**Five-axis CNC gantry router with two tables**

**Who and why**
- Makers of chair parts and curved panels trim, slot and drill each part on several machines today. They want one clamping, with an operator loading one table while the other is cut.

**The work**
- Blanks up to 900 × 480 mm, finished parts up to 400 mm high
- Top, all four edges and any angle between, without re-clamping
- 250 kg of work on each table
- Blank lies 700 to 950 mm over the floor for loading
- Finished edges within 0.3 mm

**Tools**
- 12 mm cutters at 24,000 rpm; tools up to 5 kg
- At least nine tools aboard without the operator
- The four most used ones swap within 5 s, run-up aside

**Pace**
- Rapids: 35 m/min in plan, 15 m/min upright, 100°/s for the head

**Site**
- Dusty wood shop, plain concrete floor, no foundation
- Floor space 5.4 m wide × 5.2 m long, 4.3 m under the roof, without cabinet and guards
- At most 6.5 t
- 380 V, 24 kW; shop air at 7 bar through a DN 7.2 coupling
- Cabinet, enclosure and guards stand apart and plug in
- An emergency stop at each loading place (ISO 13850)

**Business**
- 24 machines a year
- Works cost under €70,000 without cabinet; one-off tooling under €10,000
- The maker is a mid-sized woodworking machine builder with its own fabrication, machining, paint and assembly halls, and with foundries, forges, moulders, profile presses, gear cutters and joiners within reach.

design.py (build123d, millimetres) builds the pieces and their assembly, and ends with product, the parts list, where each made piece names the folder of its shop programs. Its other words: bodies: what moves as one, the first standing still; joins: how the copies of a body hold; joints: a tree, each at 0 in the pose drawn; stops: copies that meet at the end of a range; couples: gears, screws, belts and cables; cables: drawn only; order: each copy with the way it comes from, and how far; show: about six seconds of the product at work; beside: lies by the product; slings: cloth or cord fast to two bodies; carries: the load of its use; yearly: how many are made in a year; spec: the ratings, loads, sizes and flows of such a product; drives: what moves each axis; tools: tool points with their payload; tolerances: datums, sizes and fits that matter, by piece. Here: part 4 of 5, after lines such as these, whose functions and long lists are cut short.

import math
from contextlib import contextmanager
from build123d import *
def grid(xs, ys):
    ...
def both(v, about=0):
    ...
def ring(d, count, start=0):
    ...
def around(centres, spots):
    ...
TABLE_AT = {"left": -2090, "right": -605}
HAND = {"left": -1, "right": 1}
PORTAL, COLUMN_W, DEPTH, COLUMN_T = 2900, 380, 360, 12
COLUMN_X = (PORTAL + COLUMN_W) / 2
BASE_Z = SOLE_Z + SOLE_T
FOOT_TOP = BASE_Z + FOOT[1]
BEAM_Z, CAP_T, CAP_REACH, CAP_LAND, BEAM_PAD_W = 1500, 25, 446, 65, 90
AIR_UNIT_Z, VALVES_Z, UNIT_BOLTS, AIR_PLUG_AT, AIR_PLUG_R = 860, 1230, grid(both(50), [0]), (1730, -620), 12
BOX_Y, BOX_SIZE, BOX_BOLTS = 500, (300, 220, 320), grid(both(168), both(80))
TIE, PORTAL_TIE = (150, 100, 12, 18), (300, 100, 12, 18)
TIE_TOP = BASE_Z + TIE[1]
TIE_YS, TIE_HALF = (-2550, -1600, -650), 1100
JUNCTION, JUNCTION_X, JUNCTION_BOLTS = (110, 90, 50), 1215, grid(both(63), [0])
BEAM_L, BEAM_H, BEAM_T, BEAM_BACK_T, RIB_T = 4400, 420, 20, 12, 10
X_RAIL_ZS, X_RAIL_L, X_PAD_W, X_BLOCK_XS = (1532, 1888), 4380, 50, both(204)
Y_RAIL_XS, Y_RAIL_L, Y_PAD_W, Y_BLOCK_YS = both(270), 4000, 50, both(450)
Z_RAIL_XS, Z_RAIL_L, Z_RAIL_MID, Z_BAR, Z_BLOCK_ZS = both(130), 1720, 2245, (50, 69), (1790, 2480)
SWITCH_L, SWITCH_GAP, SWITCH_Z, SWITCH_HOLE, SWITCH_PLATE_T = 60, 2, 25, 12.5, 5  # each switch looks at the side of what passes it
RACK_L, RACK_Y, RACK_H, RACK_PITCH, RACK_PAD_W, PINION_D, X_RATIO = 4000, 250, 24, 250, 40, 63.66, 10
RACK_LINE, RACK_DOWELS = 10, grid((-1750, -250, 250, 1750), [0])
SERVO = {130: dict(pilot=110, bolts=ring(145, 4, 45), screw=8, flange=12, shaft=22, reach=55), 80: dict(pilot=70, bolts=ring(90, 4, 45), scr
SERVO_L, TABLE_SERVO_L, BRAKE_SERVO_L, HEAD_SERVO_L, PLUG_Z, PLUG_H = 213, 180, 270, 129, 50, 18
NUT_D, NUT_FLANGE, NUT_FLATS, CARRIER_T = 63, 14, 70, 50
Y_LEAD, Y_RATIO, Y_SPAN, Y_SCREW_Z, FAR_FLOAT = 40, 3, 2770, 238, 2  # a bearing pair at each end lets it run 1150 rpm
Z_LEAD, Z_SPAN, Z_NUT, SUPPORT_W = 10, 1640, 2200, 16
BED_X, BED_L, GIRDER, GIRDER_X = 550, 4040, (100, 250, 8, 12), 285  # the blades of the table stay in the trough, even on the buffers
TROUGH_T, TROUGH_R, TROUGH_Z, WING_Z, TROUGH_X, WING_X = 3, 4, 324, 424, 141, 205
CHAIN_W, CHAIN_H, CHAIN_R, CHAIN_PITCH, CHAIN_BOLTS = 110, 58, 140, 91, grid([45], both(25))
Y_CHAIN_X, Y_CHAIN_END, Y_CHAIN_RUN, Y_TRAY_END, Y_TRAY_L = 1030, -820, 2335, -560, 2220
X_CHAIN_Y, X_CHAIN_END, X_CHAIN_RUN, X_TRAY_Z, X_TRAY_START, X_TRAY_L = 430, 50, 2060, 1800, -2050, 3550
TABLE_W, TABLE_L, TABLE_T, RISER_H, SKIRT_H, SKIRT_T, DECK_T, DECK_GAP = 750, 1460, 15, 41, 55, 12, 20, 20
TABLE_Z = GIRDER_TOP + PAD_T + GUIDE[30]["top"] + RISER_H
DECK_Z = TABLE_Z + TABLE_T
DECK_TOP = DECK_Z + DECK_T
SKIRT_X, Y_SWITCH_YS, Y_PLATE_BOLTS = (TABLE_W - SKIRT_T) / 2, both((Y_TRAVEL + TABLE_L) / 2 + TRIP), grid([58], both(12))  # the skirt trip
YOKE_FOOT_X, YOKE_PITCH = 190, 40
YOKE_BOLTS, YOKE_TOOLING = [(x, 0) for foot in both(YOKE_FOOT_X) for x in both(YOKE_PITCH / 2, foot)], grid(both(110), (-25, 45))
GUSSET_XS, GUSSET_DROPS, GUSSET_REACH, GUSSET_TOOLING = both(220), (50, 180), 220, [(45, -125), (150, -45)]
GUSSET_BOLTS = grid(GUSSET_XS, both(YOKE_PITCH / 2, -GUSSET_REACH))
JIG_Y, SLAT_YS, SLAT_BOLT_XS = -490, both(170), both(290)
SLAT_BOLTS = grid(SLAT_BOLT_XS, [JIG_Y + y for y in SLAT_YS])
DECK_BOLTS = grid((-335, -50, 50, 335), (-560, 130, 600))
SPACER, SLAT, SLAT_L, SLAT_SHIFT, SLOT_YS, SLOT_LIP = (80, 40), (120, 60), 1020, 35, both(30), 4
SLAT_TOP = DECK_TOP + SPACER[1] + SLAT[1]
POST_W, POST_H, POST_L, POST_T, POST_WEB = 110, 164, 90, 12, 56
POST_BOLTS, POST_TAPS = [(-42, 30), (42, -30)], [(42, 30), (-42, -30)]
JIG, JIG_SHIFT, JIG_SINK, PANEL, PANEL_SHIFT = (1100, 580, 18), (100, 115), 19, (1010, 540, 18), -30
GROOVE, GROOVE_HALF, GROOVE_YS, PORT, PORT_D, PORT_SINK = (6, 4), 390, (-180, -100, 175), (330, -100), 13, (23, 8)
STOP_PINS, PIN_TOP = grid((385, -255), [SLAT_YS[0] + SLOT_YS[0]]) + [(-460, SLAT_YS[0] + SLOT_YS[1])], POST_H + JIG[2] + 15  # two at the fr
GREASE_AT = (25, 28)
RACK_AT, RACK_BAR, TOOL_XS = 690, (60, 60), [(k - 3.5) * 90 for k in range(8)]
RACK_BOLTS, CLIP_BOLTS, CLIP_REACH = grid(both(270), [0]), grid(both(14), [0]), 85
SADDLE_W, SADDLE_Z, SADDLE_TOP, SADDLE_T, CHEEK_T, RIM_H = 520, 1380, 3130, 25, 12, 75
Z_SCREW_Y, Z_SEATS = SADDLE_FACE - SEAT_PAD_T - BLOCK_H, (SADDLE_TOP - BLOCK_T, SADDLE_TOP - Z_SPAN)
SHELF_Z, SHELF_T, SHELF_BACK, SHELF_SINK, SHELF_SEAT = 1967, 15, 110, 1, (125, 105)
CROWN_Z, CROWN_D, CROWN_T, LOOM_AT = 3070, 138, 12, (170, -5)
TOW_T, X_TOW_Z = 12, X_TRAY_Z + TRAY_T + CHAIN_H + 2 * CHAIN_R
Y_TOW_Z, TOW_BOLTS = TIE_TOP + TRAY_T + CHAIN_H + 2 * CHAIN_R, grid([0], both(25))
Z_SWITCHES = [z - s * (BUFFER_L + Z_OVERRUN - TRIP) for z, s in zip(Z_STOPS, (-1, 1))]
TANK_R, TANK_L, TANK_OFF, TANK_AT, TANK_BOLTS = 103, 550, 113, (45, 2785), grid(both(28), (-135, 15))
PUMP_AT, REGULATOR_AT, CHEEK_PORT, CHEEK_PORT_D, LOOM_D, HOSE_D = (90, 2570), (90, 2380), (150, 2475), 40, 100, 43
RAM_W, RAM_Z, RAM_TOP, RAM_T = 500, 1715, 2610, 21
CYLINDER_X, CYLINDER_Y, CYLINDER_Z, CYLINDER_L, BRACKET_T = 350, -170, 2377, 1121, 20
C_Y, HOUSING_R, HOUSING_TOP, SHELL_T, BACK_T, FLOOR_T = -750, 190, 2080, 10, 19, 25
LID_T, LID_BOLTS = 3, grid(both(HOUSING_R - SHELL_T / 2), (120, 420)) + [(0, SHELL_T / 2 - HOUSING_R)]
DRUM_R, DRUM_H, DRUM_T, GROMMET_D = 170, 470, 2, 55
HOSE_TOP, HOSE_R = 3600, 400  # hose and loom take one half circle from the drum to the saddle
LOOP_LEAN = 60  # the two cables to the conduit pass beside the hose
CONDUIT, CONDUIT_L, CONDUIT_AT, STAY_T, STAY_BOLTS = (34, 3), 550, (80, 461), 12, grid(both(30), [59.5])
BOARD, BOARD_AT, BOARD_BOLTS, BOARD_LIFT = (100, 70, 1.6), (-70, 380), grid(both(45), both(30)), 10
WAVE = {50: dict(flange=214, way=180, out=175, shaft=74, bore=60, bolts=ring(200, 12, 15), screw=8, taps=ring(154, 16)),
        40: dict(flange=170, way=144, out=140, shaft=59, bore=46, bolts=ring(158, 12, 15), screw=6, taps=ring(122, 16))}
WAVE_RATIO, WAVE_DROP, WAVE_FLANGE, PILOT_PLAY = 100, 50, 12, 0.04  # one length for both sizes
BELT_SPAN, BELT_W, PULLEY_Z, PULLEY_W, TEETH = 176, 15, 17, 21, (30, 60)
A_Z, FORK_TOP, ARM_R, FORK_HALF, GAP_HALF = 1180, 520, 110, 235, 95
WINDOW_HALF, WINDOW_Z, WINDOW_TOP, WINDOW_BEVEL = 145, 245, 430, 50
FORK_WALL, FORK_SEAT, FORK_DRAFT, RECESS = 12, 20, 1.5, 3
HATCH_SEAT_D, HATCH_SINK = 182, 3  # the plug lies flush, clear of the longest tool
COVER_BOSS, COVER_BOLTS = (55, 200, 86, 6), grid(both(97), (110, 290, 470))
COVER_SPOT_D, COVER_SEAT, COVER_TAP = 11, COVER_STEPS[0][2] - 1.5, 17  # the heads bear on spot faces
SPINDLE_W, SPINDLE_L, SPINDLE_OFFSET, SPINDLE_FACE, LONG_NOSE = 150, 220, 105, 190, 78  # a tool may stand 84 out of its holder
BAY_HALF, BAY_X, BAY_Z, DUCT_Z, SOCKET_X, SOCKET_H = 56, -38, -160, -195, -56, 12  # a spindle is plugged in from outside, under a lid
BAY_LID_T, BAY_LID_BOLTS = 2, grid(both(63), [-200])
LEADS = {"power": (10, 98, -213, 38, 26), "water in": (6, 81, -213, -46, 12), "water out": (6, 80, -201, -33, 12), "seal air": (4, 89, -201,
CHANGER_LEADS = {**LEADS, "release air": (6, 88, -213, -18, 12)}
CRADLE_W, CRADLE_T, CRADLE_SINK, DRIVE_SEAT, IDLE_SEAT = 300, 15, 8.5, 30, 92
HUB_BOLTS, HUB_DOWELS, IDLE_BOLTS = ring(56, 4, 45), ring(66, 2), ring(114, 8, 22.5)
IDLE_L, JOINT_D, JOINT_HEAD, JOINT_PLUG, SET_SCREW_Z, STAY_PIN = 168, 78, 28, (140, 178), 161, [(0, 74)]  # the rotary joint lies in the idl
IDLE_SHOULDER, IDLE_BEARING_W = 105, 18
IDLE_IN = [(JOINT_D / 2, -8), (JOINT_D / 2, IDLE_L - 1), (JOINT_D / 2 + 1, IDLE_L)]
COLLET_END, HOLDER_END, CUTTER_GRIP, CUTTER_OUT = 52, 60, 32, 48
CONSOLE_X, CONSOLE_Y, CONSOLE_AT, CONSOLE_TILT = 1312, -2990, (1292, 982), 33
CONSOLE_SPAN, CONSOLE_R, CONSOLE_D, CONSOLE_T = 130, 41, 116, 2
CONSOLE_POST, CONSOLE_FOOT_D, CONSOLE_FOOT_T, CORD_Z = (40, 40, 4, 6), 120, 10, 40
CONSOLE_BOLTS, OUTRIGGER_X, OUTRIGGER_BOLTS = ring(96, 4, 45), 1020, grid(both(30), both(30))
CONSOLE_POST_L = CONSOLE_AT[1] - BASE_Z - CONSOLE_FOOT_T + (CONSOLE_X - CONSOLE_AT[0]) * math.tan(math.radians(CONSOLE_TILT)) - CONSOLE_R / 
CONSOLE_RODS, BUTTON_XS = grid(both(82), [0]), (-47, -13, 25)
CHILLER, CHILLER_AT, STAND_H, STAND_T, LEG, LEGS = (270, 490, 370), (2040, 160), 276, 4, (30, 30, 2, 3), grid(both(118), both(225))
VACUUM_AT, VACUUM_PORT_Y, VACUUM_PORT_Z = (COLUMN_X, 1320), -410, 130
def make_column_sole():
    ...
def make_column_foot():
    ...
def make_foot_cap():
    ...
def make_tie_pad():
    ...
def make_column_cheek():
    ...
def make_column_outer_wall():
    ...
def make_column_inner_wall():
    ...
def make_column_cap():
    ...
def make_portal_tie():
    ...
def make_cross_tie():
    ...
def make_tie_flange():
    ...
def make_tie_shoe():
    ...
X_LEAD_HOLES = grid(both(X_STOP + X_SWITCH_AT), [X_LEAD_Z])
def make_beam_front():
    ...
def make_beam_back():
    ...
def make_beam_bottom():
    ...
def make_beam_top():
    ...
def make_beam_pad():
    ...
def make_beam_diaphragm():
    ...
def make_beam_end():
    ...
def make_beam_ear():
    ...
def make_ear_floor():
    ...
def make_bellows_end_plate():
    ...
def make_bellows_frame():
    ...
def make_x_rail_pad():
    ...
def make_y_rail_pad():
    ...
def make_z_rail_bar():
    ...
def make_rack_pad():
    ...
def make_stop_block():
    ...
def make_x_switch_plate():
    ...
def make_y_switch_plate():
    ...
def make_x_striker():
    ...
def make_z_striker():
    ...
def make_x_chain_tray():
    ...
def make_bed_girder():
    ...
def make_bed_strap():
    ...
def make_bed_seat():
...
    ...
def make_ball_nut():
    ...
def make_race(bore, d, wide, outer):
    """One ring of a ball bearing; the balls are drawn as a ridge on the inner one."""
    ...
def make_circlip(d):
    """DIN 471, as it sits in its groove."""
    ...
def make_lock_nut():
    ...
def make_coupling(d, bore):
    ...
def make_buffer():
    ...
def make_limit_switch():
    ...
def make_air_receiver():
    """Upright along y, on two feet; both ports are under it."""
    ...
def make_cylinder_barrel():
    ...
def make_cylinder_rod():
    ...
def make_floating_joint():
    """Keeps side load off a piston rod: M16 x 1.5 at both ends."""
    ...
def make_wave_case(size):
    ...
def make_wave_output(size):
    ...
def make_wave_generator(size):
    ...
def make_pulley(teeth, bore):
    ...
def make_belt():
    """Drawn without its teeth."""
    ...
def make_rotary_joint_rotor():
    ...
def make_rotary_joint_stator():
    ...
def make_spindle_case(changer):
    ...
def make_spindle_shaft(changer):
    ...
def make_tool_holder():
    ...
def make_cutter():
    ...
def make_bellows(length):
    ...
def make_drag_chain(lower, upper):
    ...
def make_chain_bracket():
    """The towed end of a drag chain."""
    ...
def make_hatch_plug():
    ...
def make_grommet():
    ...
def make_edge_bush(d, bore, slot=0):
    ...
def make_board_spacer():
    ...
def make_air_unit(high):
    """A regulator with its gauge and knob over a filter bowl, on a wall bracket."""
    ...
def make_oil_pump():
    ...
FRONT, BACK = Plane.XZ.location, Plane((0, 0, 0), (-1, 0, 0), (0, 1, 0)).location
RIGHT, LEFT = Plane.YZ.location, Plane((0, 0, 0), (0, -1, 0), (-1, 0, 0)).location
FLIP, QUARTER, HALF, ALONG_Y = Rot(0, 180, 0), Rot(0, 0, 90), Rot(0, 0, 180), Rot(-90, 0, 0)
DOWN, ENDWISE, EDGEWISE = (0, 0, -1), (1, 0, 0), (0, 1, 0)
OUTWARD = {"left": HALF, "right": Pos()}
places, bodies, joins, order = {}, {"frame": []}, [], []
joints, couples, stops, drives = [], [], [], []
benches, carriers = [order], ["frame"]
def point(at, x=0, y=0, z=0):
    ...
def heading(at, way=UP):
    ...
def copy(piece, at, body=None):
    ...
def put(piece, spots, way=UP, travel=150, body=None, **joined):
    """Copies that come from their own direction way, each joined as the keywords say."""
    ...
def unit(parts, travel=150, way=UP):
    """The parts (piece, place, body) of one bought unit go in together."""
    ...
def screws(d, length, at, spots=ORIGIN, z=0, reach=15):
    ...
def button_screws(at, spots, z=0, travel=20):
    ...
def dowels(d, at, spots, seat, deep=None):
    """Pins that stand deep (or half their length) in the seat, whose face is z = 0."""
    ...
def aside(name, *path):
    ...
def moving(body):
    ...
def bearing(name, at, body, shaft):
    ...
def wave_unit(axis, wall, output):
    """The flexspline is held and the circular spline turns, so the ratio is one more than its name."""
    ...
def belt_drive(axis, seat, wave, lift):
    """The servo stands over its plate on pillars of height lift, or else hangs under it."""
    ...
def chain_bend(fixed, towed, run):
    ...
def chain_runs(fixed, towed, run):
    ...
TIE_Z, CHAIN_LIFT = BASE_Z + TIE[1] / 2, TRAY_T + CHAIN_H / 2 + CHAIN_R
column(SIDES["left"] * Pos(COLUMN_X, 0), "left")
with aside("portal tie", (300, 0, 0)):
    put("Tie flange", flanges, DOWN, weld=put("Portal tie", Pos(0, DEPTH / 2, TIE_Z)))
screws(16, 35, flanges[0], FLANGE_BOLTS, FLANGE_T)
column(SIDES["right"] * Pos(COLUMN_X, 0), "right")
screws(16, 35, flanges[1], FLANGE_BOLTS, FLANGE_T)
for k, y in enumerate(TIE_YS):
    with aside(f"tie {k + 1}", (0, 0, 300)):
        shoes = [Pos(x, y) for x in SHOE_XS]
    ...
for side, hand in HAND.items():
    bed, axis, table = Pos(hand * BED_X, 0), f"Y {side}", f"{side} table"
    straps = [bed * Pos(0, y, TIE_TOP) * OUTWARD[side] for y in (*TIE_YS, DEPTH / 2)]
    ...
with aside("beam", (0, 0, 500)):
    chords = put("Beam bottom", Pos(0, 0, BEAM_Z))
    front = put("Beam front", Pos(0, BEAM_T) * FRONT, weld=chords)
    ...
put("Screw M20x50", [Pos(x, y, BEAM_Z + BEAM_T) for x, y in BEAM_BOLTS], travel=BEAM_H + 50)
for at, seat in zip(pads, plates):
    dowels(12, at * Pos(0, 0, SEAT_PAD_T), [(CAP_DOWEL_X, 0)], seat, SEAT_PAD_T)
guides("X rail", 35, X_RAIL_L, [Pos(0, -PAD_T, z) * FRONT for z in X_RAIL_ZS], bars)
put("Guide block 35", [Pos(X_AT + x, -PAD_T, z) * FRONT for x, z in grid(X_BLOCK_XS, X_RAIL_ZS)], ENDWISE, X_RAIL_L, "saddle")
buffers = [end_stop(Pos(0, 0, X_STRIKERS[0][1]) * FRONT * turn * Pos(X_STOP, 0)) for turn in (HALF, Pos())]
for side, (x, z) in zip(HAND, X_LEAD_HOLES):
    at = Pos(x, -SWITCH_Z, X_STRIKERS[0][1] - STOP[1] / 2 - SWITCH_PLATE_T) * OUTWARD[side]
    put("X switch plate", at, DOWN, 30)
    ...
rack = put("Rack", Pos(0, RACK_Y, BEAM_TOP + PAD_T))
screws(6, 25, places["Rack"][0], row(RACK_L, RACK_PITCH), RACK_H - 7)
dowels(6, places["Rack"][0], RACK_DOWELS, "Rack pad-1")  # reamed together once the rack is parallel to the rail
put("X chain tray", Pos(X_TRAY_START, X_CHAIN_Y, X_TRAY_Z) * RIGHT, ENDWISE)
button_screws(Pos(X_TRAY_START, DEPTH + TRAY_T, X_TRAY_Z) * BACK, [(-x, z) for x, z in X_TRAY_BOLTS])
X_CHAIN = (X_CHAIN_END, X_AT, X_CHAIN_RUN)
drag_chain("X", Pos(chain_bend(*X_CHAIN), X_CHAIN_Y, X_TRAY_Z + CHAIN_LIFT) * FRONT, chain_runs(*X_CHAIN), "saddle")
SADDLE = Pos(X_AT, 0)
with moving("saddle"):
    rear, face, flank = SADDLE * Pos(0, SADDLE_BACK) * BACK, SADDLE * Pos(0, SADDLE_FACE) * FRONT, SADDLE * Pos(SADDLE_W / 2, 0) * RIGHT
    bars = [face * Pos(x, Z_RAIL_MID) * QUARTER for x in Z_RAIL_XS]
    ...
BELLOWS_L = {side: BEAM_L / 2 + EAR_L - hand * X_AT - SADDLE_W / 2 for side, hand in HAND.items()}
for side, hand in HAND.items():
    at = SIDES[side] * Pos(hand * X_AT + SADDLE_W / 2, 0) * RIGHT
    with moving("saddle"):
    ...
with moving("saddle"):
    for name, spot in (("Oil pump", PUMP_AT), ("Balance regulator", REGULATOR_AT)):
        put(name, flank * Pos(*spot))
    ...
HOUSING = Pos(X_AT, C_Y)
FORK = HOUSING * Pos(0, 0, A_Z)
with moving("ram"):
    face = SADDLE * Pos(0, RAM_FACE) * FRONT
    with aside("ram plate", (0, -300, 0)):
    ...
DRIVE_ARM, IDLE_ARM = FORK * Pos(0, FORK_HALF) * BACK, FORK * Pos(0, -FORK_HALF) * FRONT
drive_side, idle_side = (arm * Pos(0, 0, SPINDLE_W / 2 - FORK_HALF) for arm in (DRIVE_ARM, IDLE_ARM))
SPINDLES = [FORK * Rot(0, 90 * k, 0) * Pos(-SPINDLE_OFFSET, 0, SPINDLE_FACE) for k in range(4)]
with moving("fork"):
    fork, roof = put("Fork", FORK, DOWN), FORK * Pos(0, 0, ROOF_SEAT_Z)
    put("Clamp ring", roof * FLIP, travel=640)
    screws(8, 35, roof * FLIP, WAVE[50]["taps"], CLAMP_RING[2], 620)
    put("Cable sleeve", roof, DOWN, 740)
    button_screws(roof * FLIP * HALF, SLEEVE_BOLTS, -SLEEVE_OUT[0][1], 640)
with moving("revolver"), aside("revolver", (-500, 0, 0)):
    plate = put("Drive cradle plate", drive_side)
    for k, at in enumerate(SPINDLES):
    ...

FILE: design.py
with moving("fork"):
    with aside("A reducer", (0, 200, 0)):
        out, wave = wave_unit("A", DRIVE_ARM, "revolver")
        with moving("revolver"):
            trunnion = put("Drive trunnion", drive_side * Pos(0, 0, CRADLE_T), DOWN)
            dowels(12, drive_side * Pos(0, 0, CRADLE_T) * FLIP, HUB_DOWELS, *trunnion)
            screws(6, 25, DRIVE_ARM * FLIP, WAVE[40]["taps"], RECESS + WAVE_DROP + 15)
    screws(6, 25, DRIVE_ARM, WAVE[40]["bolts"], WAVE_FLANGE - RECESS)
    with moving("revolver"):
        put("Screw M10x35", [drive_side * FLIP * Pos(x, y) for x, y in HUB_BOLTS], travel=400)
        trunnion = put("Idle trunnion", idle_side * Pos(0, 0, CRADLE_T), travel=200)
        screws(8, 25, idle_side, IDLE_BOLTS, CRADLE_T + 12)
    cartridge = put("Bearing cartridge", IDLE_ARM * Pos(0, 0, -RECESS))
    screws(6, 25, IDLE_ARM, WAVE[40]["bolts"], WAVE_FLANGE - RECESS)
    journal = idle_side * Pos(0, 0, CRADLE_T + IDLE_SHOULDER)
    bearing("Trunnion bearing", journal, "revolver", *trunnion)
    put("Circlip 90", journal * Pos(0, 0, IDLE_BEARING_W), travel=60, body="revolver", snap=trunnion)
    dowels(6, IDLE_ARM * Pos(0, 0, WAVE_FLANGE - RECESS), STAY_PIN, *cartridge)
    JOINT = idle_side * Pos(0, 0, CRADLE_T)
    unit([("Rotary joint rotor", JOINT, "revolver"), ("Rotary joint stator", JOINT, None)], 220)
    put("Set screw", [JOINT * Pos(0, 0, SET_SCREW_Z) * turn * Pos(0, 0, JOINT_D / 2 + 5.97) for turn in (LEFT, FRONT)], travel=15, body="revolver")
    with moving("revolver"):
        for at in (spindle * Pos(-SPINDLE_W / 2, 0) * LEFT for spindle in SPINDLES):
            put("Spindle lid", at, travel=30)
            button_screws(at, BAY_LID_BOLTS, BAY_LID_T)
    drives.append({"joint": "A", "by": belt_drive("A", DRIVE_ARM, wave, 0), "rated": 265, "peak": 560, "speed": 120, "brake": True})
    for arm in (DRIVE_ARM, IDLE_ARM):
        put("Arm cover", arm, travel=80)
        screws(5, 40, arm, COVER_BOLTS, COVER_SEAT)
    plug = copy("Hatch plug", FORK * Pos(0, 0, WINDOW_TOP + HATCH_SINK))
    order.append({"put": [plug], "path": [(0, 0, -30), (2 * ARM_R, 0, 0)]})
    joins.append([plug, *fork, "snap"])
with moving("ram"):
    lid = HOUSING * Pos(0, 0, HOUSING_TOP + LID_T)
    with aside("ram cover", (0, 0, 600)):
        plate = put("Housing lid", lid * Pos(0, 0, -LID_T))
        drum = put("Cable drum", lid, weld=plate)
        cap = put("Drum cap", lid * Pos(0, 0, DRUM_H), weld=drum)
        conduit = put("Conduit", lid * Pos(*CONDUIT_AT), weld=plate)
        put("Conduit bush", lid * Pos(*CONDUIT_AT, -LID_T) * FLIP, travel=20, press=conduit)
        put("Grommet", lid * Pos(0, 0, DRUM_H), snap=cap)
    button_screws(lid, LID_BOLTS)
    put("Conduit stay", HOUSING * Pos(*CONDUIT_AT, RAM_TOP))
    screws(6, 20, places["Conduit stay"][0], STAY_BOLTS, STAY_T)
    put("Conduit bush", lid * Pos(*CONDUIT_AT, CONDUIT_L), travel=20, press=conduit)

# Tables with their jigs
TABLES = {side: Pos(hand * BED_X, TABLE_AT[side]) for side, hand in HAND.items()}
for side, hand in HAND.items():
    table, outward = TABLES[side], OUTWARD[side]
    jig, under = table * Pos(0, JIG_Y), table * Pos(0, 0, TABLE_Z)
    with moving(f"{side} table"):
        with aside(f"{side} table", (0, 0, 250)):
            plate = put("Table plate", under)
            put("Table riser", [under * Pos(x, y) * QUARTER * FLIP for x, y in grid(Y_RAIL_XS, Y_BLOCK_YS)], weld=plate)
            put("Yoke pad", [under * turn * FLIP for turn in (Pos(), HALF)], weld=plate)
            put("Yoke pad", [under * Pos(x, YOKE_FOOT_X - GUSSET_REACH) * QUARTER * FLIP for x in GUSSET_XS], weld=plate)
            put("Table skirt", [under * Pos(x, 0) for x in both(SKIRT_X)], DOWN, weld=plate)
            put("Table end", [under * turn * Pos(0, SKIRT_T - TABLE_L / 2) * FRONT for turn in (Pos(), HALF)], weld=plate)
            skirt = f"Table skirt-{len(places['Table skirt']) - (hand < 0)}"
            put("Table tow arm", table * Pos(hand * TABLE_W / 2, 0, Y_TOW_Z) * (Pos() if hand > 0 else Pos(0, 0, TOW_T) * FLIP), ENDWISE, weld=[skirt])
        screws(8, 65, under, TABLE_BOLTS, TABLE_T)
        screws(12, 40, under, YOKE_BOLTS, TABLE_T)
        screws(10, 35, under, GUSSET_BOLTS, TABLE_T)
        screws(5, 16, places[f"{side.title()} chain bracket"][0], TOW_BOLTS, TOW_T)
        put("Grease nipple", table * Pos(hand * (TABLE_W / 2 + GREASE_AT[0]), GREASE_AT[1], Y_TOW_Z + TOW_T), travel=20)
        put("Table deck", table * Pos(0, 0, DECK_Z))
        put("Table deck", table * Pos(0, 0, DECK_TOP) * FLIP, DOWN)
        screws(8, 35, table, DECK_BOLTS, DECK_TOP)
        put("Slat spacer", [jig * Pos(0, y, DECK_TOP) for y in SLAT_YS])
        put("Slotted slat", [jig * Pos(0, y, DECK_TOP + SPACER[1]) * outward for y in SLAT_YS])
        screws(10, 130, table, SLAT_BOLTS, SLAT_TOP)
        pins = [jig * Pos(hand * x, y, SLAT_TOP) for x, y in STOP_PINS]
        put("Slot nut", [at * Pos(0, 0, -SLOT_LIP) for at in pins + [jig * Pos(x, y, SLAT_TOP) for x, y in around(posts(hand), POST_BOLTS)]], ENDWISE, SLAT_L)
        put("Jig post", [jig * Pos(x, y, SLAT_TOP) for x, y in posts(hand)])
        screws(8, 25, jig, around(posts(hand), POST_BOLTS), SLAT_TOP + POST_T)
        put("Stop pin cylinder", pins, travel=30)  # they locate the blank; the panel is drawn as trimmed
        top = jig * Pos(hand * JIG_SHIFT[0], JIG_SHIFT[1], SLAT_TOP + POST_H)
        plate = put(f"{side.title()} jig board", top, travel=30)
        put("Jig screw", [top * Pos(x, y, JIG[2] - 0.54) for x, y in jig_bolts(hand)], travel=40)
        put("Hose nipple", top * Pos(hand * PORT[0], PORT[1]), travel=50)
        put("Brass nut", places["Hose nipple"][-1] * FLIP, travel=30)
        put("Jig seal", top * Pos(0, 0, JIG[2] - GROOVE[1]), travel=20, glue=plate)
        put("Work panel", top * Pos(PANEL_SHIFT, 0, JIG[2]), travel=20, rests=plate)  # in use the vacuum pulls it down with 22 kN
with moving("right table"):  # pick-up rack of the change spindle
    bar = TABLES["right"] * Pos(0, RACK_AT, DECK_TOP + RACK_BAR[1])
    put("Tool rack bar", bar * Pos(0, 0, -RACK_BAR[1]))
    screws(10, 90, bar, RACK_BOLTS)
    clips = put("Tool clip", [bar * Pos(x, 0) for x in TOOL_XS])
    screws(6, 20, bar, around(grid(TOOL_XS, [0]), CLIP_BOLTS), 8)
    for x, clip in zip(TOOL_XS[1:], clips[1:]):
        at = bar * Pos(x, CLIP_REACH, 15) * FLIP
        put("Cutter", at * Pos(0, 0, HOLDER_END), travel=40, clamp=put("Tool holder", at, EDGEWISE, snap=[clip]))

# A console for each table, then boxes, air, vacuum and chiller
PEDESTALS = {side: Pos(hand * CONSOLE_X, CONSOLE_Y, BASE_Z) * OUTWARD[side] for side, hand in HAND.items()}
CONSOLES = {side: at * Pos(CONSOLE_AT[0] - CONSOLE_X, 0, CONSOLE_AT[1] - BASE_Z) * Rot(0, -CONSOLE_TILT, 0) for side, at in PEDESTALS.items()}
for side, console in CONSOLES.items():
    pedestal, lids = PEDESTALS[side], [console * turn * Pos(0, 0, CONSOLE_D / 2) for turn in (FRONT, BACK)]
    with aside(f"{side} console", (0, 0, 300)):
        post = put("Console post", pedestal * Pos(0, 0, CONSOLE_FOOT_T), weld=put("Console foot", pedestal))
        put("Console lid", lids[1], weld=put("Console shell", lids[0] * Pos(0, 0, -CONSOLE_D), EDGEWISE, weld=post))
        put("Cord grommet", pedestal * Pos(-CONSOLE_POST[0] / 2, 0, CONSOLE_FOOT_T + CORD_Z) * LEFT, travel=20, press=post)
        for name, x in zip(("Hold button", "Start button", "Emergency stop button"), BUTTON_XS):
            put(name, console * Pos(x, 0, CONSOLE_R))
            benches[-1].append({"put": [copy("Button nut", console * Pos(x, 0, CONSOLE_R - CONSOLE_T) * FLIP)], "path": [Vector(heading(console)) * -45, Vector(heading(lids[0])) * CONSOLE_D]})
        put("Console spacer", [lids[0] * Pos(x, y, -CONSOLE_D) for x, y in CONSOLE_RODS], travel=200)
        button_screws(lids[1], CONSOLE_RODS, CONSOLE_T)
        put("Console lid", lids[0])
        button_screws(lids[0], CONSOLE_RODS, CONSOLE_T)
    screws(8, 25, pedestal, CONSOLE_BOLTS, CONSOLE_FOOT_T)

BOX, JUNCTION_AT, VACUUM = Pos(COLUMN_X, BOX_Y, FOOT_TOP), Pos(JUNCTION_X, (DEPTH - PORTAL_TIE[0]) / 2, TIE_Z) * FRONT, Pos(*VACUUM_AT)
AIR_UNIT, VALVES = (Pos(COLUMN_X + COLUMN_W / 2, DEPTH / 2, z) * RIGHT for z in (AIR_UNIT_Z, VALVES_Z))
put("Terminal box", BOX)
screws(8, 20, BOX, BOX_BOLTS, 8)
put("Junction box", JUNCTION_AT)
button_screws(JUNCTION_AT, JUNCTION_BOLTS, 3)
for name, at in (("Air unit", AIR_UNIT), ("Valve island", VALVES)):
    put(name, at)
    screws(6, 16, at, UNIT_BOLTS, 4)
supplies = put("Vacuum unit", VACUUM, EDGEWISE) + put("Air coupling", Pos(*AIR_PLUG_AT, AIR_PLUG_R) * FRONT)
STAND = Pos(*CHILLER_AT, STAND_H + STAND_T)
with aside("chiller stand", (0, -700, 0)):
    stand = put("Stand top", STAND * Pos(0, 0, -STAND_T))
    stand += put("Stand leg", [Pos(x, y) for x, y in around([CHILLER_AT], LEGS)], DOWN, weld=stand)
chiller = put("Chiller", STAND, travel=40, rests=stand[:1])

# ---------------------------------------------------------------- cables and hoses


def lane(course, offset):
    """The course of corners (body, point, radius), moved aside by an offset that is square to its first leg."""
    spots, offset = [Vector(c[1]) for c in course], Vector(offset)
    ways = [(b - a).normalized() for a, b in zip(spots, spots[1:])]
    moved = []
    for (body, _, *r), spot, before, after in zip(course, spots, ways[:1] + ways, ways + ways[-1:]):
        mitre = (before + after).normalized()
        moved.append((body, spot + offset - before * (offset.dot(mitre) / before.dot(mitre)), *r))
        offset -= mitre * 2 * offset.dot(mitre)
    return moved


def cable(d, finish, course):
    spots = [Vector(c[1]) for c in course]
    legs = [b - a for a, b in zip(spots, spots[1:])]
    room = [leg.length * (0.9 if k in (0, len(legs) - 1) else 0.5) for k, leg in enumerate(legs)]
    through = [[course[0][0], spots[0], legs[0].normalized()]]
    for k, (body, _, *r) in enumerate(course[1:-1]):
        before, after = legs[k].normalized(), legs[k + 1].normalized()
        cut = min((r[0] if r else 60) * math.tan(math.radians(before.get_angle(after)) / 2), room[k], room[k + 1])
        for spot, way in ((spots[k + 1] - before * cut, before), (spots[k + 1] + after * cut, after)):
            if (spot - through[-1][1]).length > 1:
                through.append([body, spot, way])
    return {"d": d, "finish": finish, "through": through + [[course[-1][0], spots[-1], legs[-1].normalized()]]}


def on(body, at, *corners):
    return [(body, point(at, *c[:3]), *c[3:]) for c in corners]


def socket(body, piece, k, size, lead=90):
    return on(body, places[piece][k], (0, size / 2 + PLUG_H + lead, PLUG_Z), (0, size / 2 + PLUG_H, PLUG_Z))


def switch_lead(body, k, lead):
    return on(body, places["Limit switch"][k], (0, 0, -SWITCH_L - lead, 20), (0, 0, -SWITCH_L))


def turn_off(course, z, *rest):
    """A course that comes down the column leaves the trunk at height z."""
    x, y, _ = course[-1][1]
    return course[:-1] + on("frame", Pos(), (x, y, z), *rest)


def harness():
    power, plain, air, water = "#d9731a plastic", "black rubber", "#2a56b0 plastic", "#d8dcd8 plastic"
    low, high = both(CHAIN_R, X_TRAY_Z + CHAIN_LIFT)
    turn, lid_z, wall = chain_bend(*X_CHAIN) - CHAIN_R, HOUSING_TOP + LID_T, BOX_SIZE[0] / 2
    trunk = on("frame", Pos(0, X_CHAIN_Y), (COLUMN_X, 0, FOOT_TOP + BOX_SIZE[2]), (COLUMN_X, 0, low, 110), (X_CHAIN_END, 0, low), (turn, 0, low, 160), (turn, 0, high, 160))
    trunk += on("saddle", SADDLE, (LOOM_AT[0], X_CHAIN_Y, high), (LOOM_AT[0], 280, high))
    mast = trunk + on("saddle", SADDLE, (*LOOM_AT, high), (*LOOM_AT, SADDLE_TOP))
    riser = on("fork", JOINT, (0, *JOINT_PLUG)) + on("fork", FORK, (0, -FORK_HALF - 33, 466, 42), (0, 0, 466, 36), (0, 0, FORK_TOP + 20))
    arch_way = on("saddle", SADDLE, (0, C_Y, HOSE_TOP, HOSE_R), (*LOOM_AT, HOSE_TOP, HOSE_R))
    head = riser + on("ram", HOUSING, (0, 0, lid_z + DRUM_H)) + arch_way + mast[-2::-1]

    def to_valves(course, port):
        x, y, z = point(VALVES, port, 150 - port, 12)
        return turn_off(course, z, (x, X_CHAIN_Y, z), (x, y, z)) + on("frame", VALVES, (port, 40, 12))

    runs = [cable(10, plain, lane(head, (x, y, 0))) for x, y in ring(23, 4)]  # spindles
    for (x, y), port in zip(ring(30, 4, 45), both(25)):  # the coolant hoses run unbroken to the chiller
        tail = on("frame", STAND, (port, CHILLER[1] / 2 + 90, 440 + port), (port, CHILLER[1] / 2 + 90, 200), (port, CHILLER[1] / 2, 200))
        runs.append(cable(8, water, turn_off(lane(head, (x, y, 0)), tail[0][1].Z) + tail))
    for (x, y), port in zip(((-12.6, -8.2), (-8.2, -12.6)), (-30, -10)):  # seal air and tool release
        runs.append(cable(6, air, to_valves(lane(head, (x, y, 0)), port)))
    runs.append(cable(HOSE_D, "black plastic", on("ram", HOUSING, (0, 0, lid_z + DRUM_H - 30)) + arch_way + on("saddle", SADDLE, (*LOOM_AT, CROWN_Z - 20))))
    for k, at in enumerate(SPINDLES):  # the flying leads of the rotary joint
        for name, (d, x, z, y, _) in (LEADS if k else CHANGER_LEADS).items():
            colour = water if "water" in name else air if "air" in name else plain
            runs.append(cable(d, colour, on("revolver", at, (x, -SPINDLE_W / 2 - CRADLE_T - IDLE_IN[0][1], z), (x, y, z, 3.2 * d), (SOCKET_X, y, z, 3.2 * d), (SOCKET_X, y, BAY_Z - SOCKET_H))))
    a_motor = on("fork", FORK, (0, 0, 470, 36), (0, 125, 470), (0, FORK_HALF - PLUG_Z, 410)) + socket("fork", "Head servo stator", 1, 80)
    runs.append(cable(10, power, head[:2:-1] + a_motor))
    top = lid_z + DRUM_H - 60
    sensors = lane(head[:5], (10.6, -10.6, 0))[:4] + on("ram", HOUSING, (10.6, -10.6, top, 40), (110, 60, top, 40), (110, 60, lid_z - 70), (BOARD_AT[0], BOARD_AT[1] - 25, lid_z - 70))
    sensors += on("ram", board, (0, -25, BOARD[2]))
    runs.append(cable(6, plain, sensors))
    for d, colour, offset, shift, end in ((10, power, (-8, 27, 0), -5, socket("ram", "Head servo stator", 0, 80)), (7, plain, (-8, 39, 0), 6, on("ram", board, (0, 25, 110), (0, 25, BOARD[2])))):
        x, y = CONDUIT_AT[0] + shift, CONDUIT_AT[1]
        rise = lane(mast, offset)
        loop = [("saddle", rise[-1][1] + Vector(LOOP_LEAN, 0, 330), 140)] + on("saddle", HOUSING, (x, y, SADDLE_TOP + 330, 140))
        runs.append(cable(d, colour, rise + loop + on("ram", HOUSING, (x, y, lid_z + CONDUIT_L), (x, y, lid_z - 140)) + end))
    runs.append(cable(12, power, lane(trunk, (0, -40, 0)) + on("saddle", SADDLE, (130, 20, high), (-40, -30, point(places["Axis servo stator"][0]).Z + PLUG_Z)) + socket("saddle", "Axis servo stator", 0, 130, 150)))
    runs.append(cable(12, power, lane(mast, (-8, -27, 0)) + on("saddle", SADDLE, (143, -10, SADDLE_TOP + 110)) + socket("saddle", "Brake servo stator", 0, 130, 130)))
    for k, (offset, y, z) in enumerate((((14, 33, 0), -45, SADDLE_TOP + 45), ((8, 27, 0), -55, SADDLE_TOP + 55))):  # the Z switches
        rise, end, x = lane(mast, offset), switch_lead("saddle", 6 + k, 18), SADDLE_W / 2 + 5
        way = on("saddle", SADDLE, (x, y, z, 20), (x, y, Z_SWITCHES[k] + 70, 20), (x + 42, y, Z_SWITCHES[k], 20))
        runs.append(cable(5, plain, rise + [("saddle", rise[-1][1] + Vector(0, 0, z - SADDLE_TOP), 20)] + way + end))
    (port_y, port_z), out = CHEEK_PORT, SADDLE_W / 2 + 45
    drips = ([(0, 0, 2900), (0, Z_SCREW_Y + 22, 2900)], [(100, 285, 2300), (100, 285, 2110), (50, 335, 2050), (50, 335, SHELF_Z - 4, 15), (50, RACK_Y - RACK_LINE, SHELF_Z - 4)])
    for shift, drip in zip((4, -4), drips):  # oil for the Z screw and the rack
        x, y, z = out + 30 - shift, port_y + 10, port_z + shift
        runs.append(cable(4, water, on("saddle", SADDLE, (x, PUMP_AT[0], PUMP_AT[1] - 60), (x, PUMP_AT[0], z, 20), (x, y, z, 20), (50, y, z, 30), *drip)))
    for d, colour, offset, shift, (y, z), half in ((8, air, (8, 39, 0), -8, REGULATOR_AT, 32), (6, plain, (8, -27, 0), 8, PUMP_AT, 40)):
        tail = [(LOOM_AT[0] + offset[1], port_y, high), (LOOM_AT[0] + 40, port_y, port_z + shift, 30), (out, port_y, port_z + shift, 30), (out, port_y + 90, port_z + shift), (out, port_y + 90, z), (out, y + half, z)]
        course = lane(trunk, offset) + on("saddle", SADDLE, *tail)
        runs.append(cable(d, colour, to_valves(course[::-1], 20) if colour == air else course))
    feed, inlet = (out, REGULATOR_AT[0] - 32, REGULATOR_AT[1]), CYLINDER_Z + 18
    runs.append(cable(8, air, on("saddle", SADDLE, feed, (out, 10, feed[2]), (CYLINDER_X, -70, inlet), (CYLINDER_X, CYLINDER_Y + 39, inlet))))
    for hand in HAND.values():  # each cylinder breathes into the receiver
        x = TANK_OFF - INSIDE + 15 * hand
        way = [(x, TANK_AT[0] + 15, port_z), (x, port_y - 10, port_z, 40), (hand * CYLINDER_X, port_y - 10, port_z, 40), (hand * CYLINDER_X, 10, port_z, 40), (hand * CYLINDER_X, -60, inlet, 40)]
        runs.append(cable(12, air, on("saddle", SADDLE, *way, (hand * CYLINDER_X, CYLINDER_Y + 39, inlet))))
    down, far = COLUMN_X + 120, BEAM_L / 2 - 100
    slant = [(far, BEAM_Z + 70), (far, BEAM_Z), (down, BEAM_Z - 190), (down, BEAM_Z - 400)]
    runs.append(cable(18, "black plastic", on("frame", Pos(), *[(x, DEPTH + 25, z) for x, z in slant])))  # conduit
    for k, (x, z) in enumerate(X_LEAD_HOLES):  # the X switches: through the beam, along its back and down the column
        y = DEPTH + 22 + 6 * k
        way = [(x, y, z, 20), (far - 120, y, z + 40), (far, y, z + 40), *[(u, y, v) for u, v in slant[1:3]], (down, y, 760), (down, y + 35, 640), (down, y + 35, FOOT_TOP + BOX_SIZE[2])]
        runs.append(cable(5, plain, switch_lead("frame", 4 + k, point(places["Limit switch"][4 + k], z=-SWITCH_L).Z - z)[::-1] + on("frame", Pos(), *way)))
    (low, high), floor_z, lying = both(CHAIN_R, TIE_TOP + CHAIN_LIFT), FOOT_TOP - 120, TIE_TOP + 4

    def from_box(y):
        return on("frame", BOX, (-wall, y, 70), (-wall - 150, y, 70), (-wall - 150, y, floor_z - FOOT_TOP))

    for k, (side, hand) in enumerate(HAND.items()):
        body, y, end = f"{side} table", 10 - 20 * k, socket("frame", "Table servo stator", k, 130)
        runs.append(cable(12, power, from_box(y) + [("frame", (end[0][1].X, BOX_Y + y, floor_z))] + end))
        for j, y in enumerate((-50 - 10 * k, 50 + 10 * k)):  # the Y switches, between the beds
            x, end = hand * 150, switch_lead("frame", 2 * k + j, 120)
            way = [(x, BOX_Y + y, floor_z, 30), (x, BOX_Y + y, lying, 30), (x, end[0][1].Y, lying)]
            runs.append(cable(5, plain, from_box(y) + on("frame", Pos(), *way) + end))
        x, y, turn = hand * Y_CHAIN_X, 660 - 15 * hand, chain_bend(Y_CHAIN_END, TABLE_AT[side], Y_CHAIN_RUN) - CHAIN_R
        course = on("frame", Pos(COLUMN_X - 330, y), (0, 0, floor_z))
        course += on("frame", Pos(x, 0), (0, y, floor_z), (0, DEPTH + 20, low), (0, Y_CHAIN_END, low), (0, turn, low, 160), (0, turn, high, 160))
        course += on(body, Pos(x, TABLE_AT[side]), (0, 0, high), (0, 160, high, 90), (0, 160, SLAT_TOP + 20))
        source = on("frame", VACUUM, *[(x, VACUUM_PORT_Y - y, VACUUM_PORT_Z) for x, y in ((30 * hand, 0), (30 * hand, 60 + 8 * hand), (-260, 60 + 8 * hand))])
        middle = on(body, TABLES[side], (hand * 440, 160, SLAT_TOP + 90), (hand * 340, 0, SLAT_TOP + 70))
        runs.append(cable(12, water, source + course + middle + on(body, places["Hose nipple"][k], (0, 0, -100), (0, 0, -28))))
        x, y, z = point(VALVES, 30 - 20 * k, -40, 12)
        source = on("frame", Pos(x, 0), (0, y, z), (0, y, z - 60), (0, y + 130, z - 160), (0, y + 130, FOOT_TOP + 30 + 8 * k), (0, 700, FOOT_TOP + 30 + 8 * k), (-440, 700, FOOT_TOP + 30 + 8 * k))
        ports = [on(body, Pos(point(pin)), (0, SLAT_YS[0] + 100 - y, 12, 30), (0, 19, 12)) for pin, (_, y) in zip(places["Stop pin cylinder"][3 * k:], STOP_PINS)]
        middle = on(body, TABLES[side], (hand * 380, 110, SLAT_TOP + 60), (hand * 360, JIG_Y + 20, SLAT_TOP + 30))
        runs.append(cable(6, water, source + lane(course, (0, 12, 0)) + middle + ports[0]))
        runs += [cable(6, water, a[::-1] + b) for a, b in zip(ports, ports[1:])]  # the three stop pins rise together
        x, y, dip, neck = TABLE_W / 2 + GREASE_AT[0], GREASE_AT[1], TABLE_Z - SKIRT_H - 6, WING_X + 14
        way = [(x, Y_TOW_Z), (x, dip), (x - 70, dip), (x - 70, Y_TOW_Z), (neck, Y_TOW_Z), (neck, Y_SCREW_Z + 60), (0, Y_SCREW_Z + 60), (0, Y_SCREW_Z + NUT_FLATS / 2)]
        runs.append(cable(4, water, on(body, TABLES[side], *[(hand * x, y + 8 * (x == neck), z, 15) for x, z in way])))  # grease for the ball nut, over the heads of the gusset's screws
        foot = on("frame", PEDESTALS[side], (0, 0, CONSOLE_POST_L + 30, 25), (11, 0, CONSOLE_FOOT_T + CORD_Z, 22), (-60, 0, CONSOLE_FOOT_T + CORD_Z, 25))
        x, gland = hand * (Y_CHAIN_X - 75), point(JUNCTION_AT, -JUNCTION[0] / 2, 15 * hand, 15)
        way = [(hand * 1250, CONSOLE_Y + 90, BASE_Z + 4), (hand * 1100, TIE_YS[0] - 125, BASE_Z + 4), (x, TIE_YS[0] - 125, BASE_Z + 4, 30), (x, TIE_YS[0] - 125, lying, 30), (x, -150, lying), (x, gland.Y, gland.Z)]
        runs.append(cable(6, plain, on("frame", CONSOLES[side], (BUTTON_XS[2], 0, CONSOLE_R - 42)) + foot + on("frame", Pos(), *way) + [("frame", gland)]))
        for a, b in zip(BUTTON_XS, BUTTON_XS[1:]):
            runs.append(cable(4, plain, on("frame", CONSOLES[side], (a + 11, 0, CONSOLE_R - 36), (b - 11, 0, CONSOLE_R - 36))))
    way = on("frame", JUNCTION_AT, (JUNCTION[0] / 2, 0, 20), (130, 0, 20, 30), (130, 70, 20, 30), (130, 70, -PORTAL_TIE[0] - 80))
    runs.append(cable(8, plain, way + on("frame", BOX, (-wall - 120, -90, 140), (-wall, -90, 140))))
    for d, z in ((8, 140), (5, 110)):  # the chiller's supply and its flow switch
        runs.append(cable(d, plain, on("frame", STAND, (-80, CHILLER[1] / 2, z), (-80, BOX_Y - CHILLER_AT[1], z)) + on("frame", BOX, (wall, 0, z + STAND_H + STAND_T - FOOT_TOP))))
    for d, x in ((10, -15), (7, 15)):  # the vacuum pump, and its valves and switches
        runs.append(cable(d, plain, on("frame", VACUUM, (x, VACUUM_PORT_Y, FOOT_TOP + 55)) + on("frame", BOX, (x, BOX_SIZE[1] / 2, 55))))
    runs.append(cable(7, plain, on("frame", VALVES, (42, 28, 12), (280, 28, 12), (280, FOOT_TOP + 280 - VALVES_Z, 12, 30)) + on("frame", BOX, (wall, -40, 280))))
    runs.append(cable(10, air, on("frame", AIR_UNIT, (-32, 0, 40), (-110, 0, 40)) + on("frame", VALVES, (-110, -28, 12), (-42, -28, 12))))
    way = on("frame", Pos(COLUMN_X, 0), (205, -20, 640), (210, -30, 400), (195, -200, FOOT_TOP + 15), (160, -400, FOOT_TOP + 15), (90, -500, AIR_PLUG_R))  # the shop's air
    runs.append(cable(12, water, on("frame", AIR_UNIT, (32, 0, 40), (90, 0, 40), (90, -200, 40)) + way + on("frame", places["Air coupling"][0], (0, 0, 0))))
    return runs


def copies(piece, shape):
    return [at * shape for at in places[piece]]


if __name__ == "__main__":
    assembly = Compound(children=[
        *copies("Column sole", make_column_sole()),  # Column sole
        *copies("Column foot", make_column_foot()),  # Column foot
        *copies("Foot cap", make_foot_cap()),  # Foot cap
        *copies("Tie pad", make_tie_pad()),  # Tie pad
        *copies("Column cheek", make_column_cheek()),  # Column cheek
        *copies("Column outer wall", make_column_outer_wall()),  # Column outer wall
        *copies("Column inner wall", make_column_inner_wall()),  # Column inner wall
        *copies("Column cap", make_column_cap()),  # Column cap
        *copies("Levelling foot", make_levelling_foot()),  # Levelling foot
        *copies("Foot nut", make_nut(20, 30, 18)),  # Foot nut
        *copies("Portal tie", make_portal_tie()),  # Portal tie
        *copies("Tie flange", make_tie_flange()),  # Tie flange
        *copies("Screw M16x35", make_screw(16, 35)),  # Screw M16x35
        *copies("Cross tie", make_cross_tie()),  # Cross tie
        *copies("Tie shoe", make_tie_shoe()),  # Tie shoe
        *copies("Console outrigger", make_console_outrigger()),  # Console outrigger
        *copies("Screw M10x35", make_screw(10, 35)),  # Screw M10x35
        *copies("Bed girder", make_bed_girder()),  # Bed girder
        *copies("Bed strap", make_bed_strap()),  # Bed strap
        *copies("Bed seat", make_bed_seat()),  # Bed seat
        *copies("Bed end", make_bed_end()),  # Bed end
        *copies("Y rail pad", make_y_rail_pad()),  # Y rail pad
        *copies("Cover ledge", make_cover_ledge()),  # Cover ledge
        *copies("Dowel 12x28", make_dowel(12, 6)),  # Dowel 12x28
        *copies("Dowel 6x20", make_dowel(6)),  # Dowel 6x20
        *copies("Y switch plate", make_y_switch_plate()),  # Y switch plate
        *copies("Screw M12x30", make_screw(12, 30)),  # Screw M12x30
        *copies("Y rail", make_rail(30, Y_RAIL_L)),  # Y rail
        *copies("Screw M8x25", make_screw(8, 25)),  # Screw M8x25
        *copies("Stop block", make_stop_block()),  # Stop block
        *copies("Screw M10x75", make_screw(10, 75)),  # Screw M10x75
        *copies("Limit switch", make_limit_switch()),  # Limit switch
        *copies("Brass nut", make_nut(12, 17, 4)),  # Brass nut
        *copies("Buffer", make_buffer()),  # Buffer
        *copies("Y ball screw", make_ball_screw(Y_SPAN, far_pair=True)),  # Y ball screw
        *copies("Y ball nut", make_ball_nut()),  # Y ball nut
        *copies("Table yoke", make_table_yoke()),  # Table yoke
        *copies("Yoke gusset", make_yoke_gusset()),  # Yoke gusset
        *copies("Bearing block", make_bearing_block()),  # Bearing block
        *copies("Thrust bearing outer ring", make_race(30, 62, 32, True)),  # Thrust bearing outer ring
        *copies("Thrust bearing inner ring", make_race(30, 62, 32, False)),  # Thrust bearing inner ring
        *copies("Support bearing outer ring", make_race(30, 62, SUPPORT_W, True)),  # Support bearing outer ring
        *copies("Support bearing inner ring", make_race(30, 62, SUPPORT_W, False)),  # Support bearing inner ring
        *copies("Circlip 30", make_circlip(30)),  # Circlip 30
        *copies("Lock nut", make_lock_nut()),  # Lock nut
        *copies("Motor lantern", make_motor_lantern()),  # Motor lantern
        *copies("Coupling", make_coupling(56, 22)),  # Coupling
        *copies("Table coupling", make_coupling(64, 25)),  # Table coupling
        *copies("Y gearbox case", make_gearbox_case()),  # Y gearbox case
        *copies("Y gearbox output", make_gearbox_output()),  # Y gearbox output
        *copies("Y gearbox input", make_gearbox_input()),  # Y gearbox input
        *copies("Table servo stator", make_servo(130, TABLE_SERVO_L)),  # Table servo stator
        *copies("Table servo rotor", make_servo_rotor(130, TABLE_SERVO_L)),  # Table servo rotor
        *copies("Axis servo stator", make_servo(130, SERVO_L)),  # Axis servo stator
        *copies("Axis servo rotor", make_servo_rotor(130, SERVO_L)),  # Axis servo rotor
        *copies("Screw M10x50", make_screw(10, 50)),  # Screw M10x50
        *copies("Guide block 30", make_guide_block(30)),  # Guide block 30
        *copies("Bed cover", make_bed_cover()),  # Bed cover
        *copies("Bed lid", make_bed_lid()),  # Bed lid
        *copies("Button screw", make_button_screw()),  # Button screw
        *copies("Y chain tray", make_y_chain_tray()),  # Y chain tray
        *copies("Left drag chain", make_drag_chain(*chain_runs(Y_CHAIN_END, TABLE_AT["left"], Y_CHAIN_RUN))),  # Left drag chain
        *copies("Left chain bracket", make_chain_bracket()),  # Left chain bracket
        *copies("Screw M5x16", make_screw(5, 16)),  # Screw M5x16
        *copies("Chain nut", make_nut(5, 8, 6.2)),  # Chain nut
        *copies("Right drag chain", make_drag_chain(*chain_runs(Y_CHAIN_END, TABLE_AT["right"], Y_CHAIN_RUN))),  # Right drag chain
        *copies("Right chain bracket", make_chain_bracket()),  # Right chain bracket
        *copies("Beam bottom", make_beam_bottom()),  # Beam bottom
        *copies("Beam front", make_beam_front()),  # Beam front
        *copies("Beam diaphragm", make_beam_diaphragm()),  # Beam diaphragm
        *copies("Beam end", make_beam_end()),  # Beam end
        *copies("Beam top", make_beam_top()),  # Beam top
        *copies("Beam back", make_beam_back()),  # Beam back
        *copies("X rail pad", make_x_rail_pad()),  # X rail pad
        *copies("Rack pad", make_rack_pad()),  # Rack pad
        *copies("Beam pad", make_beam_pad()),  # Beam pad
        *copies("X switch plate", make_x_switch_plate()),  # X switch plate
        *copies("Beam ear", make_beam_ear()),  # Beam ear
        *copies("Ear floor", make_ear_floor()),  # Ear floor
        *copies("Bellows end plate", make_bellows_end_plate()),  # Bellows end plate
        *copies("Screw M20x50", make_screw(20, 50)),  # Screw M20x50
        *copies("X rail", make_rail(35, X_RAIL_L)),  # X rail
        *copies("Screw M8x30", make_screw(8, 30)),  # Screw M8x30
        *copies("Guide block 35", make_guide_block(35)),  # Guide block 35
        *copies("Rack", make_rack()),  # Rack
        *copies("Screw M6x25", make_screw(6, 25)),  # Screw M6x25
        *copies("X chain tray", make_x_chain_tray()),  # X chain tray
        *copies("X drag chain", make_drag_chain(*chain_runs(*X_CHAIN))),  # X drag chain
        *copies("X chain bracket", make_chain_bracket()),  # X chain bracket
        *copies("Saddle plate", make_saddle_plate()),  # Saddle plate
        *copies("Z rail bar", make_z_rail_bar()),  # Z rail bar
        *copies("Saddle pad", make_saddle_pad()),  # Saddle pad
        *copies("Bearing pad", make_bearing_pad()),  # Bearing pad
        *copies("Saddle rim", make_saddle_rim()),  # Saddle rim
        *copies("Saddle cheek", make_saddle_cheek()),  # Saddle cheek
        *copies("Saddle shelf", make_saddle_shelf()),  # Saddle shelf
        *copies("Mesh lug", make_mesh_lug()),  # Mesh lug
        *copies("Gearbox plate", make_gearbox_plate()),  # Gearbox plate
        *copies("Screw M6x45", make_screw(6, 45)),  # Screw M6x45
        *copies("Screw M8x45", make_screw(8, 45)),  # Screw M8x45
        *copies("Screw M10x30", make_screw(10, 30)),  # Screw M10x30
        *copies("Saddle crown", make_saddle_crown()),  # Saddle crown
        *copies("Saddle tow arm", make_saddle_tow_arm()),  # Saddle tow arm
        *copies("Cylinder bracket", make_cylinder_bracket()),  # Cylinder bracket
        *copies("X striker", make_x_striker()),  # X striker
        *copies("Screw M8x35", make_screw(8, 35)),  # Screw M8x35
        *copies("X gearbox case", make_gearbox_case()),  # X gearbox case
        *copies("X gearbox output", make_gearbox_output()),  # X gearbox output
        *copies("X gearbox input", make_gearbox_input()),  # X gearbox input
        *copies("Pinion", make_pinion()),  # Pinion
        *copies("Z rail", make_rail(30, Z_RAIL_L)),  # Z rail
        *copies("Z ball screw", make_ball_screw(Z_SPAN)),  # Z ball screw
        *copies("Z ball nut", make_ball_nut()),  # Z ball nut
        *copies("Ram nut block", make_ram_nut_block()),  # Ram nut block
        *copies("Red bearing block", make_bearing_block()),  # Red bearing block
        *copies("Brake servo stator", make_servo(130, BRAKE_SERVO_L)),  # Brake servo stator
        *copies("Brake servo rotor", make_servo_rotor(130, BRAKE_SERVO_L)),  # Brake servo rotor
        *copies("Left bellows", make_bellows(BELLOWS_L["left"])),  # Left bellows
        *copies("Bellows frame", make_bellows_frame()),  # Bellows frame
        *copies("Screw M5x20", make_screw(5, 20)),  # Screw M5x20
        *copies("Right bellows", make_bellows(BELLOWS_L["right"])),  # Right bellows
        *copies("Oil pump", make_oil_pump()),  # Oil pump
        *copies("Screw M6x16", make_screw(6, 16)),  # Screw M6x16
        *copies("Balance regulator", make_air_unit(70)),  # Balance regulator
        *copies("Air receiver", make_air_receiver()),  # Air receiver
        *copies("Cheek bush", make_edge_bush(CHEEK_PORT_D, 34)),  # Cheek bush
        *copies("Loom grommet", make_edge_bush(LOOM_D, 40, HOSE_D)),  # Loom grommet
        *copies("Ram plate", make_ram_plate()),  # Ram plate
        *copies("Ram rib", make_ram_rib()),  # Ram rib
        *copies("Z striker", make_z_striker()),  # Z striker
        *copies("Lift bar", make_lift_bar()),  # Lift bar
        *copies("Balance cylinder", make_cylinder_barrel()),  # Balance cylinder
        *copies("Balance rod", make_cylinder_rod()),  # Balance rod
        *copies("Floating joint", make_floating_joint()),  # Floating joint
        *copies("Rod nut", make_nut(16, 24, 14.8)),  # Rod nut
        *copies("Rod lock nut", make_nut(16, 24, 8)),  # Rod lock nut
        *copies("Housing back", make_housing_back()),  # Housing back
        *copies("Housing floor", make_housing_floor()),  # Housing floor
        *copies("Housing pan", make_housing_pan()),  # Housing pan
        *copies("Housing shell", make_housing_shell()),  # Housing shell
        *copies("Housing rib", make_housing_rib()),  # Housing rib
        *copies("Screw M12x40", make_screw(12, 40)),  # Screw M12x40
        *copies("C reducer case", make_wave_case(50)),  # C reducer case
        *copies("C reducer output", make_wave_output(50)),  # C reducer output
        *copies("C wave generator", make_wave_generator(50)),  # C wave generator
        *copies("Motor pillar", make_motor_pillar()),  # Motor pillar
        *copies("C pulley", make_pulley(TEETH[1], WAVE[50]["shaft"])),  # C pulley
        *copies("Motor plate", make_motor_plate()),  # Motor plate
        *copies("Head servo stator", make_servo(80, HEAD_SERVO_L)),  # Head servo stator
        *copies("Head servo rotor", make_servo_rotor(80, HEAD_SERVO_L)),  # Head servo rotor
        *copies("Motor pulley", make_pulley(TEETH[0], SERVO[80]["shaft"])),  # Motor pulley
        *copies("Screw M6x65", make_screw(6, 65)),  # Screw M6x65
        *copies("Toothed belt", make_belt()),  # Toothed belt
        *copies("Board spacer", make_board_spacer()),  # Board spacer
        *copies("Sensor board", make_sensor_board()),  # Sensor board
        *copies("Screw M3x6", make_screw(3, 6)),  # Screw M3x6
        *copies("Fork", make_fork()),  # Fork
        *copies("Clamp ring", make_clamp_ring()),  # Clamp ring
        *copies("Cable sleeve", make_cable_sleeve()),  # Cable sleeve
        *copies("Drive cradle plate", make_drive_cradle_plate()),  # Drive cradle plate
        *copies("Change spindle case", make_spindle_case(True)),  # Change spindle case
        *copies("Change spindle shaft", make_spindle_shaft(True)),  # Change spindle shaft
        *copies("Tool holder", make_tool_holder()),  # Tool holder
        *copies("Cutter", make_cutter()),  # Cutter
        *copies("Collet spindle case", make_spindle_case(False)),  # Collet spindle case
        *copies("Collet spindle shaft", make_spindle_shaft(False)),  # Collet spindle shaft
        *copies("Screw M8x20", make_screw(8, 20)),  # Screw M8x20

        *copies("Idle cradle plate", make_idle_cradle_plate()),  # Idle cradle plate
        *copies("Dowel 8x24", make_dowel(8, 5)),  # Dowel 8x24
        *copies("Diamond pin", make_diamond_pin()),  # Diamond pin
        *copies("Spindle lid", make_spindle_lid()),  # Spindle lid
        *copies("A reducer case", make_wave_case(40)),  # A reducer case
        *copies("A reducer output", make_wave_output(40)),  # A reducer output
        *copies("A wave generator", make_wave_generator(40)),  # A wave generator
        *copies("Drive trunnion", make_drive_trunnion()),  # Drive trunnion
        *copies("Idle trunnion", make_idle_trunnion()),  # Idle trunnion
        *copies("Bearing cartridge", make_bearing_cartridge()),  # Bearing cartridge
        *copies("Rotary joint rotor", make_rotary_joint_rotor()),  # Rotary joint rotor
        *copies("Rotary joint stator", make_rotary_joint_stator()),  # Rotary joint stator
        *copies("Set screw", make_set_screw()),  # Set screw
        *copies("Trunnion bearing outer ring", make_race(90, 125, IDLE_BEARING_W, True)),  # Trunnion bearing outer ring
        *copies("Trunnion bearing inner ring", make_race(90, 125, IDLE_BEARING_W, False)),  # Trunnion bearing inner ring
        *copies("Circlip 90", make_circlip(90)),  # Circlip 90
        *copies("A pulley", make_pulley(TEETH[1], WAVE[40]["shaft"])),  # A pulley
        *copies("Screw M6x20", make_screw(6, 20)),  # Screw M6x20
        *copies("Arm cover", make_arm_cover()),  # Arm cover
        *copies("Screw M5x40", make_screw(5, 40)),  # Screw M5x40
        *copies("Hatch plug", make_hatch_plug()),  # Hatch plug
        *copies("Housing lid", make_housing_lid()),  # Housing lid
        *copies("Cable drum", make_cable_drum()),  # Cable drum
        *copies("Drum cap", make_drum_cap()),  # Drum cap
        *copies("Conduit", make_conduit()),  # Conduit
        *copies("Conduit bush", make_edge_bush(28, 24)),  # Conduit bush
        *copies("Grommet", make_grommet()),  # Grommet
        *copies("Conduit stay", make_conduit_stay()),  # Conduit stay
        *copies("Table riser", make_table_riser()),  # Table riser
        *copies("Yoke pad", make_yoke_pad()),  # Yoke pad
        *copies("Table plate", make_table_plate()),  # Table plate
        *copies("Table skirt", make_table_skirt()),  # Table skirt
        *copies("Table end", make_table_end()),  # Table end
        *copies("Table tow arm", make_table_tow_arm()),  # Table tow arm
        *copies("Grease nipple", make_grease_nipple()),  # Grease nipple
        *copies("Screw M8x65", make_screw(8, 65)),  # Screw M8x65
        *copies("Table deck", make_table_deck()),  # Table deck
        *copies("Slat spacer", make_slat_spacer()),  # Slat spacer
        *copies("Slotted slat", make_slotted_slat()),  # Slotted slat
        *copies("Screw M10x130", make_screw(10, 130)),  # Screw M10x130
